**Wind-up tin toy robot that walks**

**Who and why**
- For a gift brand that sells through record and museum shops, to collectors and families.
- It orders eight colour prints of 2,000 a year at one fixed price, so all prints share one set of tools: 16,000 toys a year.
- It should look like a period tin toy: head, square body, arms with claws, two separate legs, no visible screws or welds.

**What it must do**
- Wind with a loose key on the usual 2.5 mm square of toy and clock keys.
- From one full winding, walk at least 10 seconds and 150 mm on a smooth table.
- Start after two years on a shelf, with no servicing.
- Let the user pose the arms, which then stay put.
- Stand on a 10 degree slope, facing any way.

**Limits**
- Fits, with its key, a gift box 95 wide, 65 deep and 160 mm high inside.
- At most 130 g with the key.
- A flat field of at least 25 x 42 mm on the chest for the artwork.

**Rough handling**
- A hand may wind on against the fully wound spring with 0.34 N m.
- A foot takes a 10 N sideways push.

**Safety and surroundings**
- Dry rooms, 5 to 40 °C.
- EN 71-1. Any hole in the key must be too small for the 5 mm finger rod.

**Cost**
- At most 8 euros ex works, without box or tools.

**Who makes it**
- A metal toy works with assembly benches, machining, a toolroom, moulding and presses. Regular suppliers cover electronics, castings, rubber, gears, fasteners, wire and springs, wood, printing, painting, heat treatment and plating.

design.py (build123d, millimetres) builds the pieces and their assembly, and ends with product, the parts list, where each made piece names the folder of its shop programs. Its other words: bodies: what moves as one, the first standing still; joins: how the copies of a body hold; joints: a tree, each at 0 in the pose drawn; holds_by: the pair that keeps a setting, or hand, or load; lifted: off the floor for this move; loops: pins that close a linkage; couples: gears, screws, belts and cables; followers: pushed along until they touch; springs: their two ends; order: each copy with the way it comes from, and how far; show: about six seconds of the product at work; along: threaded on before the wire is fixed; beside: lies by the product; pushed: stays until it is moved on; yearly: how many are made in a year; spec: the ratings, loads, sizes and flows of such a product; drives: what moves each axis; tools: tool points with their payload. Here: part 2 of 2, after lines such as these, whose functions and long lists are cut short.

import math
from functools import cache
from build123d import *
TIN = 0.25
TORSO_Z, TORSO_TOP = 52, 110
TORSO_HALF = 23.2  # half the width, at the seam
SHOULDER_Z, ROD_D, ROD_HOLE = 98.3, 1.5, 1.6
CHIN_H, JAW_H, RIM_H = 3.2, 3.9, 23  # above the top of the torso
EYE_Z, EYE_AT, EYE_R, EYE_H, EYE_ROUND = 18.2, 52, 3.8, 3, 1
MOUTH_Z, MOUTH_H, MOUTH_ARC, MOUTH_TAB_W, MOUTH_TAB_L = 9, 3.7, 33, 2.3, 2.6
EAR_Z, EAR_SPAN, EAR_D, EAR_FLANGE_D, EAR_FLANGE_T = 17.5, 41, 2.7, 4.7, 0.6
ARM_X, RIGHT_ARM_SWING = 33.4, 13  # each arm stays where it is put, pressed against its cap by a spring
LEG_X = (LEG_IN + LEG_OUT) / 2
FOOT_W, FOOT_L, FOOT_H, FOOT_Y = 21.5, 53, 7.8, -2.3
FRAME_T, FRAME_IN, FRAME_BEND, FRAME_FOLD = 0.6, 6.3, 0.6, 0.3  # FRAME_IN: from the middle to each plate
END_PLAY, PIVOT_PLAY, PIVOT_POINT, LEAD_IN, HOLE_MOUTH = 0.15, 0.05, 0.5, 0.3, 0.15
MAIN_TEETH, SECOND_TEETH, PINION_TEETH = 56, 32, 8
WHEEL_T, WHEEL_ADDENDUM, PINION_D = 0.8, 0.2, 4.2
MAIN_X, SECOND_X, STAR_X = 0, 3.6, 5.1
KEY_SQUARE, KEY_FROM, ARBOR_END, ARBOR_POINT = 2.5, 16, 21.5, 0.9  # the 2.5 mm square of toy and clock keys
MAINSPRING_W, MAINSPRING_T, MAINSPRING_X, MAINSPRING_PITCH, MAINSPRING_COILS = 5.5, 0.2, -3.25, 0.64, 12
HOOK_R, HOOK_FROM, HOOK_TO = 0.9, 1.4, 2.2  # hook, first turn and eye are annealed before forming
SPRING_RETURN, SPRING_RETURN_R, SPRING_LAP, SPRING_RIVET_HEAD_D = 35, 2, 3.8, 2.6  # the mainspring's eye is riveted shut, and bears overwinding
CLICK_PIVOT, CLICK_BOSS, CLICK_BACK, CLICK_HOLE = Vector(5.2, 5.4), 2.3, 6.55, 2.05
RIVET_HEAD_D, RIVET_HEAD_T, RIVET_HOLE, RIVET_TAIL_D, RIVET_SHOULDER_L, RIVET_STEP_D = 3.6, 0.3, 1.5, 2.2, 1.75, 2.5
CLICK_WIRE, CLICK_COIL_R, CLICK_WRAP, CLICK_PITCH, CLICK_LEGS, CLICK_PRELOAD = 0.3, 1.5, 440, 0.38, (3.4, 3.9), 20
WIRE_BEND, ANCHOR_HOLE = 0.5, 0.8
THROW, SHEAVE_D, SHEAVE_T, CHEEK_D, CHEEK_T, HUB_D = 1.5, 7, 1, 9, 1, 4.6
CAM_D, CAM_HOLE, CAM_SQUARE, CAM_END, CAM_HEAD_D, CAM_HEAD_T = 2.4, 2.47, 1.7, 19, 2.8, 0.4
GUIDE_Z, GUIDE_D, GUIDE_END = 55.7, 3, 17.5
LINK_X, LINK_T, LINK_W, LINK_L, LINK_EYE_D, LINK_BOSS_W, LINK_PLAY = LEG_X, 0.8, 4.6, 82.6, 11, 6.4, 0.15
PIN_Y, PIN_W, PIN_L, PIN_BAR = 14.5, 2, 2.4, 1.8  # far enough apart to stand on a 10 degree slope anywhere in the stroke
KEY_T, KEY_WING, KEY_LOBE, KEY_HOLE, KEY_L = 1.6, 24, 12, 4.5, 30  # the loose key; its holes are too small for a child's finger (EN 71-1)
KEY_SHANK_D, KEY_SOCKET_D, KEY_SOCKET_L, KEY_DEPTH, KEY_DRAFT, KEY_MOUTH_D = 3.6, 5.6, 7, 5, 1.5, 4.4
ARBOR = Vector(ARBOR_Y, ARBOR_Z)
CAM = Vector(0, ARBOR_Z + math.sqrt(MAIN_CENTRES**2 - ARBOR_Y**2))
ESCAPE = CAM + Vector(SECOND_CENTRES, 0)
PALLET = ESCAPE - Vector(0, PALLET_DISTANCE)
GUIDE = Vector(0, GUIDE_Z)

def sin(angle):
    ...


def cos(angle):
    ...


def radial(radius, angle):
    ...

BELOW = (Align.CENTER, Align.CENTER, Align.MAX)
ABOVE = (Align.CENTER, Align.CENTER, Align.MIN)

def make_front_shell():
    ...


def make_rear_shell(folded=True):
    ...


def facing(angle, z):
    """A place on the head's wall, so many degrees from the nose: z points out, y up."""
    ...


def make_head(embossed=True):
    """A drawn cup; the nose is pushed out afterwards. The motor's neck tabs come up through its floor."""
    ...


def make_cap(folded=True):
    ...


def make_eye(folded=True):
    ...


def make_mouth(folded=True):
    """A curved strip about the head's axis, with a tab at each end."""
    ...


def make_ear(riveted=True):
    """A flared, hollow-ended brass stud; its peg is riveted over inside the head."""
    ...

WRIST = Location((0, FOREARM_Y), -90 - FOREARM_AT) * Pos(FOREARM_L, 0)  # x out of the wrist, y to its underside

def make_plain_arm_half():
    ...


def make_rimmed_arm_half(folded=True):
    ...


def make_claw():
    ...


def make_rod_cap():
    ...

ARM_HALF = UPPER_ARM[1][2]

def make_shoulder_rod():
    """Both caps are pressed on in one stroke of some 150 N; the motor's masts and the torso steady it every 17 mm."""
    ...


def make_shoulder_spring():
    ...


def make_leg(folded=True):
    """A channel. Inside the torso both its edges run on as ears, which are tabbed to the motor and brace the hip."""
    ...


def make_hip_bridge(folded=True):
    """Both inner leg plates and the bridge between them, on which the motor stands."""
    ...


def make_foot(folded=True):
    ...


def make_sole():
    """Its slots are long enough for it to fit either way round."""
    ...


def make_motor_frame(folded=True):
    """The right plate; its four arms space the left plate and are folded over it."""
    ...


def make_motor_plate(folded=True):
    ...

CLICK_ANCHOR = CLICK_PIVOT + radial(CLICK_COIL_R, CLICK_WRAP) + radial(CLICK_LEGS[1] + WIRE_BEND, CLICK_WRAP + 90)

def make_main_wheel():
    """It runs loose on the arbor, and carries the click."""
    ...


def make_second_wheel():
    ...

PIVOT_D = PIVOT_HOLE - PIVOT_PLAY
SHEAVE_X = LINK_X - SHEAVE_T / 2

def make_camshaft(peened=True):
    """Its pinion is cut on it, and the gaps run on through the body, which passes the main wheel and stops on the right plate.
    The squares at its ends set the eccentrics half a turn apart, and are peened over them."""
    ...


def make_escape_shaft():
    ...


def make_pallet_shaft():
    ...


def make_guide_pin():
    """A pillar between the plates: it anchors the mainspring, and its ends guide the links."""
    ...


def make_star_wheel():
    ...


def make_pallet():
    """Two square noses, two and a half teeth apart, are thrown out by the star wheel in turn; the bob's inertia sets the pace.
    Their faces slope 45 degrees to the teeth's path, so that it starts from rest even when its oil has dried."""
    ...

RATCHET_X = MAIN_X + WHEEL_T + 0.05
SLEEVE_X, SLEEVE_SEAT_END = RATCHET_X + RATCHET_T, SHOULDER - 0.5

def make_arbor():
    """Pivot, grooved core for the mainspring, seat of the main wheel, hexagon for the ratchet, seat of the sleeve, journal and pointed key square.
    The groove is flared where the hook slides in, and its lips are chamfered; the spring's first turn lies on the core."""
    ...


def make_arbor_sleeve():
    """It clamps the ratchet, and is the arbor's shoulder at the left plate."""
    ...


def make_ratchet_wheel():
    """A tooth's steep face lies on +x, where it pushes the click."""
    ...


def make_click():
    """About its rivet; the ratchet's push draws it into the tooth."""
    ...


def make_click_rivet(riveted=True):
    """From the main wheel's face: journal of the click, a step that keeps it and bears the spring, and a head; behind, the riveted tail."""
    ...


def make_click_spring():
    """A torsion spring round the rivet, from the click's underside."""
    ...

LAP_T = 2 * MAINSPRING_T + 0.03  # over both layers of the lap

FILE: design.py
@cache
def mainspring_course():
    """The strip as (length) and (radius, angle) from the hook in the arbor round the eye; the eye's centre; and the lap's middle on the tail."""
    knee = Vector(HOOK_TO, HOOK_R)
    first, heading = knee.length + HOOK_R, math.degrees(math.atan2(HOOK_R, HOOK_TO))
    coils = [(first + k * MAINSPRING_PITCH / 2, 180) for k in range(2 * MAINSPRING_COILS)]
    eye, outer = GUIDE_D / 2 + MAINSPRING_T / 2 + 0.05, first + MAINSPRING_COILS * MAINSPRING_PITCH
    tail = math.sqrt((GUIDE - ARBOR).length ** 2 - (outer - eye) ** 2)
    slant = (eye * (1 + cos(SPRING_RETURN)) - SPRING_RETURN_R * (1 - cos(SPRING_RETURN)) - LAP_T + MAINSPRING_T) / sin(SPRING_RETURN)
    lap = tail - (eye + SPRING_RETURN_R) * sin(SPRING_RETURN) - slant * cos(SPRING_RETURN) - SPRING_LAP / 2
    steps = [(HOOK_TO - HOOK_FROM,), (HOOK_R, 90 + heading), *coils, (tail,), (eye, 180), (eye, SPRING_RETURN), (slant,), (SPRING_RETURN_R, -SPRING_RETURN), (SPRING_LAP,)]
    return steps, radial(outer - eye, heading) + radial(tail, heading + 90), Rot(Z=heading) * Pos(outer + MAINSPRING_T / 2, lap) * Rot(Y=90)


def make_mainspring():
    """Drawn run down, about the arbor."""
    steps, _, lap = mainspring_course()
    at, heading = Vector(HOOK_FROM, 0), Vector(1, 0)
    with BuildPart() as spring:
        with BuildLine() as path:
            for step in steps:
                edge = Line(at, at + heading * step[0]) if len(step) == 1 else JernArc(at, heading, *step)
                at, heading = edge @ 1, edge % 1
        with BuildSketch(Plane.YZ.offset(HOOK_FROM)):
            Rectangle(MAINSPRING_T, MAINSPRING_W)
        sweep(path=path.wire())
        with Locations(lap):
            Cylinder(RIVET_HOLE / 2, 3 * LAP_T, mode=Mode.SUBTRACT)
    return spring.part


def make_spring_rivet(riveted=True):
    shank = RIVET_HOLE - PIVOT_PLAY
    with BuildPart() as rivet:
        Cylinder(SPRING_RIVET_HEAD_D / 2, RIVET_HEAD_T, align=ABOVE)
        Cylinder(shank / 2, LAP_T + (0 if riveted else RIVET_HEAD_T * (RIVET_TAIL_D / shank) ** 2), align=BELOW)
        if riveted:
            with Locations((0, 0, -LAP_T)):
                Cylinder(RIVET_TAIL_D / 2, RIVET_HEAD_T, align=BELOW)
    return rivet.part


def make_link_spacer():
    """Keeps the link on its sheave, from the motor's side; the pair locates the camshaft."""
    with BuildPart() as spacer:
        Cylinder(CHEEK_D / 2, CHEEK_T, align=BELOW)
        with BuildSketch(-Plane.XY):
            Circle(HUB_D / 2)
        extrude(amount=SHEAVE_X - FRAME_IN - FRAME_T - END_PLAY, taper=1)
        Hole(CAM_D / 2 + 0.1)
    return spacer.part


def make_eccentric():
    """Sheave, outer cheek and hub; the throw is toward -x."""
    with BuildPart() as eccentric:
        with Locations((-THROW, 0)):
            Cylinder(SHEAVE_D / 2, SHEAVE_T, align=ABOVE)
        with Locations((-THROW, 0, SHEAVE_T)):
            Cylinder(CHEEK_D / 2, CHEEK_T, align=ABOVE)
        with BuildSketch(Plane.XY.offset(SHEAVE_T + CHEEK_T)):
            Circle(HUB_D / 2)
        extrude(amount=CAM_END - SHEAVE_X - SHEAVE_T - CHEEK_T, taper=2)
        Box(CAM_SQUARE + PIVOT_PLAY, CAM_SQUARE + PIVOT_PLAY, 2 * CAM_END, mode=Mode.SUBTRACT)
    return eccentric.part


def make_walking_link():
    """From its eye: the slot for the guide pin, and the bar with the two pins that tread the floor."""
    bar, out = PIN_L - LINK_L, PIN_Y + PIN_W / 2
    side = [(LINK_W / 2, 0), (LINK_W / 2, bar + PIN_BAR + 0.9), (out, bar + PIN_BAR), (out, bar)]
    with BuildPart() as link:
        with BuildSketch() as outline:
            Polygon(*reversed(side), *[(-x, y) for x, y in side], align=None)
            fillet(outline.vertices().filter_by_position(Axis.Y, bar + 1, -1), 0.8)
            Circle(LINK_EYE_D / 2)
            Circle((SHEAVE_D + LINK_PLAY) / 2, mode=Mode.SUBTRACT)
            with Locations((PIN_Y, bar - 0.6), (-PIN_Y, bar - 0.6)):
                SlotOverall(2 * (PIN_L - 0.6), PIN_W, rotation=90)
            with Locations((0, GUIDE_Z - CAM.Y)):
                SlotCenterToCenter(2 * THROW + 0.6, LINK_BOSS_W, rotation=90)
                SlotCenterToCenter(2 * THROW + 0.6, PIVOT_D + LINK_PLAY, rotation=90, mode=Mode.SUBTRACT)
        extrude(amount=LINK_T / 2, both=True)
    return link.part


def key_socket():
    """The square that takes the arbor's end, which bottoms in it; its mouth finds the arbor's point from anywhere in the keyhole."""
    with BuildPart() as socket:
        with BuildSketch(Plane.XZ.offset(KEY_DEPTH - KEY_L)):
            RectangleRounded(KEY_SQUARE + 0.1, KEY_SQUARE + 0.1, 0.2)
        extrude(amount=KEY_DEPTH, dir=(0, 1, 0), taper=-KEY_DRAFT)
        with Locations(Plane.XZ.offset(-KEY_L)):
            Cone(KEY_MOUTH_D / 2, 0, KEY_MOUTH_D / 2, align=ABOVE)
    return socket.part


def make_key():
    """A butterfly on a round shank."""
    with BuildPart() as key:
        with BuildSketch() as wing:
            with GridLocations(KEY_WING - KEY_LOBE - 0.4, 0, 2, 1):
                Circle(KEY_LOBE / 2)
            fillet(wing.vertices().filter_by_position(Axis.X, -0.1, 0.1), 2.5)
            with GridLocations(KEY_WING - KEY_LOBE, 0, 2, 1):
                Circle(KEY_HOLE / 2, mode=Mode.SUBTRACT)
        extrude(amount=KEY_T / 2, both=True)
        fillet(key.edges().filter_by(Plane.XY), 0.5)
        with BuildSketch() as shank:
            neck, boss, step = KEY_SHANK_D / 2, KEY_SOCKET_D / 2, KEY_L - KEY_SOCKET_L
            Polygon((0, -2), (neck, -2), (neck, step - 2), (boss, step), (boss, KEY_L), (0, KEY_L), align=None)
            fillet(shank.vertices().sort_by_distance((neck, -2))[0], neck - 0.3)
        revolve(axis=Axis.Y)
        add(key_socket(), mode=Mode.SUBTRACT)
    return key.part


# ================================================================ places
TORSO = Pos(Z=TORSO_Z) * Rot(X=90)
HEAD = Pos(Z=TORSO_TOP)
MOTOR = Location(Plane.YZ)
SIDES = (Rot(), Rot(Z=180))
ARMS = [Pos(side * ARM_X, 0, SHOULDER_Z) * MOTOR * Rot(Z=swing) for side, swing in ((1, 0), (-1, RIGHT_ARM_SWING))]


def on(centre, level=0.0, angle=0.0):
    """On an axis of the motor, at that x."""
    return MOTOR * Pos(centre.X, centre.Y, level) * Rot(Z=angle)


def bearing_of(way):
    return math.degrees(math.atan2(way.Y, way.X))


# The arbor stands as the run-down spring leaves it, and the wheels stand in mesh with the links at mid stroke.
SPRING_AT = bearing_of(GUIDE - ARBOR) - bearing_of(mainspring_course()[1])
MESH_AT = bearing_of(CAM - ARBOR)
MESHED = MESH_AT + (180 / PINION_TEETH + MESH_AT + 180) * PINION_TEETH / MAIN_TEETH
MAIN_AT = SPRING_AT + (MESHED - SPRING_AT) % (360 / MAIN_TEETH)
CLICK_AT = CLICK_PIVOT.rotate(Axis.Z, MAIN_AT)
SECOND_AT = 180 / SECOND_TEETH
LINK_LEAN = math.degrees(math.atan(THROW / (CAM.Y - GUIDE_Z)))
KEY_TILT = math.degrees(math.atan((KEY_SOCKET_D - KEY_T) / 2 / (KEY_L - KEY_SOCKET_L + KEY_LOBE / 2 - 0.5)))  # it lies on its wings and its socket
EYES = [CAM - Vector(side * THROW, 0) for side in (1, -1)]

if __name__ == "__main__":
    eye, ear, claw, rod_cap, spring = make_eye(), make_ear(), make_claw(), make_rod_cap(), make_shoulder_spring()
    rimmed, plain, leg, foot, sole = make_rimmed_arm_half(), make_plain_arm_half(), make_leg(), make_foot(), make_sole()
    spacer, eccentric, link = make_link_spacer(), make_eccentric(), make_walking_link()
    key = Rot(X=KEY_TILT) * make_key()
    assembly = Compound(children=[
        make_hip_bridge(),  # Hip bridge-1
        *[side * Pos(LEG_X, 0) * leg for side in SIDES],  # Leg
        *[Pos(side * LEG_X, FOOT_Y) * foot for side in (1, -1)],  # Foot
        *[Pos(side * LEG_X, FOOT_Y, 1.5 * TIN) * Rot(Y=90 - side * 90) * sole for side in (1, -1)],  # Sole
        TORSO * make_front_shell(),  # Front shell-1
        Rot(Z=180) * TORSO * make_rear_shell(),  # Rear shell-1
        HEAD * make_head(),  # Head-1
        HEAD * Pos(Z=RIM_H) * make_cap(),  # Cap-1
        HEAD * Pos(Z=MOUTH_Z) * make_mouth(),  # Mouth-1
        *[HEAD * facing(side * EYE_AT, EYE_Z) * eye for side in (1, -1)],  # Eye
        *[HEAD * facing(side * 90, EAR_Z) * ear for side in (1, -1)],  # Ear
        Pos(Z=SHOULDER_Z) * MOTOR * make_shoulder_rod(),  # Shoulder rod-1
        *[side * Pos(TORSO_HALF, 0, SHOULDER_Z) * MOTOR * spring for side in SIDES],  # Shoulder spring
        *[side * Pos(ARM_X + ARM_HALF, 0, SHOULDER_Z) * MOTOR * rod_cap for side in SIDES],  # Rod cap
        *[arm * rimmed for arm in ARMS],  # Rimmed arm half
        *[arm * plain for arm in ARMS],  # Plain arm half
        *[arm * WRIST * claw for arm in ARMS],  # Claw
        MOTOR * make_motor_frame(),  # Motor frame-1
        MOTOR * make_motor_plate(),  # Motor plate-1
        on(GUIDE) * make_guide_pin(),  # Guide pin-1
        on(ARBOR, 0, MAIN_AT) * make_arbor(),  # Arbor-1
        on(ARBOR, MAINSPRING_X, SPRING_AT) * make_mainspring(),  # Mainspring-1
        on(ARBOR, MAINSPRING_X, SPRING_AT) * mainspring_course()[2] * make_spring_rivet(),  # Spring rivet-1
        on(ARBOR, MAIN_X, MAIN_AT) * make_main_wheel(),  # Main wheel-1
        on(ARBOR, RATCHET_X, MAIN_AT) * make_ratchet_wheel(),  # Ratchet wheel-1
        on(ARBOR, SLEEVE_X) * make_arbor_sleeve(),  # Arbor sleeve-1
        on(ARBOR + CLICK_AT, RATCHET_X, MAIN_AT) * make_click(),  # Click-1
        on(ARBOR + CLICK_AT, RATCHET_X, MAIN_AT) * make_click_spring(),  # Click spring-1
        on(ARBOR + CLICK_AT, MAIN_X + WHEEL_T) * make_click_rivet(),  # Click rivet-1
        on(CAM) * make_camshaft(),  # Camshaft-1
        on(CAM, SECOND_X, SECOND_AT) * make_second_wheel(),  # Second wheel-1
        on(ESCAPE) * make_escape_shaft(),  # Escape shaft-1
        on(ESCAPE, STAR_X) * make_star_wheel(),  # Star wheel-1
        on(PALLET) * make_pallet_shaft(),  # Pallet shaft-1
        on(PALLET, STAR_X) * make_pallet(),  # Pallet-1
        *[side * on(CAM, SHEAVE_X - 0.05) * spacer for side in SIDES],  # Link spacer
        *[side * on(CAM, SHEAVE_X) * eccentric for side in SIDES],  # Eccentric
        *[side * on(EYES[0], LINK_X, LINK_LEAN) * link for side in SIDES],  # Walking link
        Pos(KEY_WING / 2, FOOT_Y + FOOT_L / 2 + KEY_LOBE, -key.bounding_box().min.Z) * key,  # Key-1
    ])


def world(centre, level=0.0):
    return [level, centre.X, centre.Y]


def piece(material, finish, **more):
    return {"material": material, "finish": finish, **more}


GREEN, BLUE, NAVY, TEAL = "#c4d0a6 paint", "#0a8bb5 paint", "#1e3566 paint", "#0c4558 paint"
SHEET, WIRE, HARD = "steel DC01", "cold-heading steel C10C", "spring steel"
PIECES = {
    "Front shell": piece(SHEET, GREEN, inside="tin"),
    "Rear shell": piece(SHEET, GREEN, inside="tin", set=True),
    "Head": piece(SHEET, BLUE, set=True),
    "Cap": piece(SHEET, NAVY, set=True),
    "Eye": piece(SHEET, "#1a1e28 paint", set=True),
    "Mouth": piece(SHEET, "#c8d688 paint", set=True),
    "Ear": piece("brass C260", "brass", set=True),
    "Rimmed arm half": piece(SHEET, TEAL, set=True),
    "Plain arm half": piece(SHEET, TEAL),
    "Claw": piece("ABS", "#e3eab0 plastic"),
    "Shoulder rod": piece("steel C45", "nickel"),
    "Shoulder spring": piece(HARD, "nickel"),
    "Rod cap": piece("brass C260", "brass"),
    "Hip bridge": piece(SHEET, BLUE, set=True),
    "Leg": piece(SHEET, BLUE, set=True),
    "Foot": piece(SHEET, "#0b4e68 paint", set=True),
    "Sole": piece(SHEET, "tin"),
    "Motor frame": piece(SHEET, "zinc steel", set=True),
    "Motor plate": piece(SHEET, "zinc steel", set=True),
    "Guide pin": piece(WIRE, "steel"),
    "Arbor": piece(WIRE, "blackened steel"),
    "Mainspring": piece(HARD, "steel", flexible=True),
    "Spring rivet": piece(WIRE, "steel", set=True),
    "Main wheel": piece("brass C260", "brass"),
    "Ratchet wheel": piece(HARD, "steel"),
    "Arbor sleeve": piece("brass C260", "brass"),
    "Click": piece(HARD, "steel"),
    "Click spring": piece(HARD, "steel", flexible=True),
    "Click rivet": piece(WIRE, "steel", set=True),
    "Camshaft": piece(WIRE, "steel", set=True),
    "Second wheel": piece("brass C260", "brass"),
    "Escape shaft": piece(WIRE, "steel"),
    "Star wheel": piece("brass C260", "brass"),
    "Pallet shaft": piece(WIRE, "steel"),
    "Pallet": piece(HARD, "steel"),
    "Link spacer": piece("acetal (POM)", "white plastic"),
    "Eccentric": piece("zinc", "zinc"),
    "Walking link": piece(SHEET, "zinc steel"),
    "Key": piece("zinc", "nickel"),
}
X, LEFT, RIGHT, UP, DOWN, FRONT, REAR = [1, 0, 0], [1, 0, 0], [-1, 0, 0], [0, 0, 1], [0, 0, -1], [0, -1, 0], [0, 1, 0]
PAIR = ((1, "left", LEFT), (2, "right", RIGHT))
SPRING_RIVET_WAY = list(Plane(on(ARBOR, 0, SPRING_AT) * mainspring_course()[2]).z_dir)


def put(name, way=None, travel=30):
    return {"put": [name], "from": way, "travel": travel} if way else {"put": [name]}


def outward(angle):
    return [sin(angle), -cos(angle), 0]


def click_peg(at):
    return world(ARBOR + at.rotate(Axis.Z, MAIN_AT), MAIN_X + WHEEL_T + 0.3)


product = {
    "name": "Wind-up tin toy robot, a clockwork pin walker",
    "yearly": 16000,
    "pieces": {name: {"folder": name.lower().replace(" ", "_"), **entry} for name, entry in PIECES.items()},
    "bodies": {
        "frame": ["Hip bridge-1"],
        "main wheel": ["Main wheel-1", "Click rivet-1", "Click spring-1"],
        "arbor": ["Arbor-1", "Ratchet wheel-1", "Arbor sleeve-1"],
        "click": ["Click-1"],
        "camshaft": ["Camshaft-1", "Second wheel-1", "Eccentric-1", "Eccentric-2", "Link spacer-1", "Link spacer-2"],
        "escape": ["Escape shaft-1", "Star wheel-1"],
        "pallet": ["Pallet shaft-1", "Pallet-1"],
        **{f"{side} link": [f"Walking link-{n}"] for n, side, _ in PAIR},
        **{f"{side} arm": [f"Rimmed arm half-{n}", f"Plain arm half-{n}", f"Claw-{n}"] for n, side, _ in PAIR},
    },
    "joins": [
        ["Rear shell-1", "Front shell-1", "stake"],
        *[[plate, tin, "stake"] for plate in ("Motor frame-1", "Motor plate-1") for tin in ("Head-1", "Front shell-1", "Rear shell-1")],
        ["Cap-1", "Head-1", "stake"],
        ["Mouth-1", "Head-1", "stake"],
        ["Motor frame-1", "Motor plate-1", "stake"],
        ["Motor frame-1", "Hip bridge-1", "stake"],
        ["Motor plate-1", "Hip bridge-1", "stake"],
        ["Spring rivet-1", "Mainspring-1", "stake"],
        ["Click rivet-1", "Main wheel-1", "stake"],
        ["Arbor sleeve-1", "Arbor-1", "press"],
        ["Second wheel-1", "Camshaft-1", "press"],
        ["Star wheel-1", "Escape shaft-1", "press"],
        ["Pallet-1", "Pallet shaft-1", "press"],
        *[join for n, _, _ in PAIR for join in (
            [f"Eye-{n}", "Head-1", "stake"],
            [f"Ear-{n}", "Head-1", "stake"],
            [f"Leg-{n}", "Hip bridge-1", "stake"],
            [f"Leg-{n}", ("Motor plate-1", "Motor frame-1")[n - 1], "stake"],
            [f"Leg-{n}", f"Foot-{n}", "stake"],
            ["Hip bridge-1", f"Foot-{n}", "stake"],
            [f"Foot-{n}", f"Sole-{n}", "crimp"],  # four tabs folded round its edge
            [f"Rimmed arm half-{n}", f"Plain arm half-{n}", "crimp"],
            [f"Rod cap-{n}", "Shoulder rod-1", "press"],
            ["Camshaft-1", f"Eccentric-{n}", "stake"],
        )],
    ],

    "joints": [
        {"name": "main wheel", "type": "hinge", "on": "frame", "moves": "main wheel", "at": world(ARBOR), "axis": X, "lifted": True},
        # The click lets it turn one way only, and the spring, wound solid, stops it after 5 turns
        {"name": "winding", "type": "hinge", "on": "main wheel", "moves": "arbor", "at": world(ARBOR), "axis": RIGHT},
        {"name": "click", "type": "hinge", "on": "main wheel", "moves": "click", "at": world(ARBOR + CLICK_AT, RATCHET_X), "axis": X, "range": [0, 14]},
        {"name": "camshaft", "type": "hinge", "on": "frame", "moves": "camshaft", "at": world(CAM), "axis": X},
        {"name": "escape", "type": "hinge", "on": "frame", "moves": "escape", "at": world(ESCAPE), "axis": X},
        {"name": "pallet", "type": "hinge", "on": "frame", "moves": "pallet", "at": world(PALLET), "axis": X, "range": [-14, 14]},
        *[{"name": f"{side} link", "type": "hinge", "on": "camshaft", "moves": f"{side} link", "at": world(EYES[n - 1], way[0] * LINK_X), "axis": X} for n, side, way in PAIR],
        *[{"name": f"{side} shoulder", "type": "hinge", "on": "frame", "moves": f"{side} arm", "at": [way[0] * ARM_X, 0, SHOULDER_Z], "axis": X,
           "holds_by": [f"Shoulder spring-{n}", ("Plain arm half-1", "Rimmed arm half-2")[n - 1]]} for n, side, way in PAIR],
    ],
    "loops": [{"between": [f"{side} link", "frame"], "type": "slot", "at": world(GUIDE, way[0] * LINK_X), "axis": X, "along": world((GUIDE - EYES[n - 1]).normalized())} for n, side, way in PAIR],
    "couples": [
        {"follows": "camshaft", "drive": "main wheel", "ratio": -MAIN_TEETH / PINION_TEETH, "between": ["Camshaft-1", "Main wheel-1"]},
        {"follows": "escape", "drive": "camshaft", "ratio": -SECOND_TEETH / PINION_TEETH, "between": ["Escape shaft-1", "Second wheel-1"]},
    ],
    "followers": [
        {"joint": "click", "between": ["Click-1", "Ratchet wheel-1"], "toward": -1},
        {"joint": "pallet", "between": ["Pallet-1", "Star wheel-1"], "pushed": True},
    ],
    "springs": [
        {"copy": "Mainspring-1", "from": ["frame", world(GUIDE, MAINSPRING_X)], "to": ["arbor", world(ARBOR, MAINSPRING_X)]},
        {"copy": "Click spring-1", "from": ["main wheel", click_peg(CLICK_ANCHOR)], "to": ["click", click_peg(CLICK_PIVOT + Vector(CLICK_COIL_R, -CLICK_LEGS[0] - WIRE_BEND))]},
        *[{"copy": f"Shoulder spring-{n}", "from": ["frame", [way[0] * TORSO_HALF, 0, SHOULDER_Z]], "to": [f"{side} arm", [way[0] * (ARM_X - ARM_HALF), 0, SHOULDER_Z]]} for n, side, way in PAIR],
    ],
    # The mainspring is the only motor, and there are no electrics. It takes 5 turns of the key and then gives 44 N mm, at 1400 MPa at most.
    # The camshaft runs 7 times as fast, the star wheel 28 times. Pivots, teeth, pallet and sheaves get clock oil before the torso is closed.
    # Under 13 N mm it is too weak to lift the robot, so that a winding gives about 25 double steps of 7 mm in 12 seconds, 2.8 a second at first.
    "drives": [{"joint": "main wheel", "by": ["Mainspring-1", "Main wheel-1"], "rated": 0.03, "peak": 0.044, "speed": 130}],
    "tools": [{"on": f"Claw-{n}", "at": list((ARMS[n - 1] * WRIST * Pos(10, -2)).position), "payload_kg": 0} for n, _, _ in PAIR],  # ornaments
    "beside": ["Key-1"],
    "order": [
        {"group": "mainspring", "steps": [put("Mainspring-1"), put("Spring rivet-1", SPRING_RIVET_WAY, 4)]},
        {"group": "great wheel", "steps": [
            put("Main wheel-1"), put("Click-1", LEFT, 5), put("Click spring-1", LEFT, 5), put("Click rivet-1", LEFT, 6),
            put("Arbor-1", RIGHT, 32), put("Ratchet wheel-1", LEFT), put("Arbor sleeve-1", LEFT), put("@mainspring", RIGHT, 10)]},
        {"group": "camshaft", "steps": [put("Camshaft-1"), put("Second wheel-1", LEFT, 20)]},
        {"group": "escape", "steps": [put("Escape shaft-1"), put("Star wheel-1", LEFT, 10)]},
        {"group": "pallet", "steps": [put("Pallet shaft-1"), put("Pallet-1", LEFT, 10)]},
        {"group": "motor", "steps": [
            put("Motor frame-1"), put("Guide pin-1", LEFT), put("@great wheel", LEFT),
            put("@camshaft", LEFT), put("@escape", LEFT), put("@pallet", LEFT), put("Motor plate-1", LEFT)]},
        {"group": "head", "steps": [
            put("Head-1"), put("Mouth-1", FRONT, 10), put("Eye-1", outward(EYE_AT), 10), put("Eye-2", outward(-EYE_AT), 10), put("Ear-1", LEFT, 10), put("Ear-2", RIGHT, 10)]},
        *[{"group": f"{side} arm", "steps": [put(f"Plain arm half-{n}"), put(f"Claw-{n}", LEFT, 10), put(f"Rimmed arm half-{n}", LEFT, 12)]} for n, side, _ in PAIR],
        put("Hip bridge-1"),
        put("@motor", UP),
        *[step for n, _, way in PAIR for step in (
            put(f"Link spacer-{n}", way, 15), put(f"Walking link-{n}", way, 15), put(f"Eccentric-{n}", way, 10), put(f"Leg-{n}", way, 20),
            put(f"Foot-{n}", DOWN, 15), put(f"Sole-{n}", DOWN, 10))],
        put("Shoulder rod-1", LEFT, 65),
        put("Front shell-1", FRONT, 45),
        put("Rear shell-1", REAR, 45),
        put("@head", UP),
        put("Cap-1", UP, 15),
        *[step for n, side, way in PAIR for step in (put(f"Shoulder spring-{n}", way, 20), put(f"@{side} arm", way, 20), put(f"Rod cap-{n}", way, 5))],
        put("Key-1", UP),
    ],
    "show": [
        {"move": {"left shoulder": -110}, "seconds": 0.7},
        {"move": {"winding": 728}, "seconds": 1.2},
        {"move": {"left shoulder": -20, "right shoulder": -70}, "seconds": 0.7},
        {"move": {"main wheel": 380}, "seconds": 3.4, "steady": True},
    ],
    "spec": {
        "size": [None, None, 140],
        "grams": 111,
        "loads": [{"joint": "winding", "newton_metres": 0.34}],  # a hand that winds on against the solid spring
    },
}
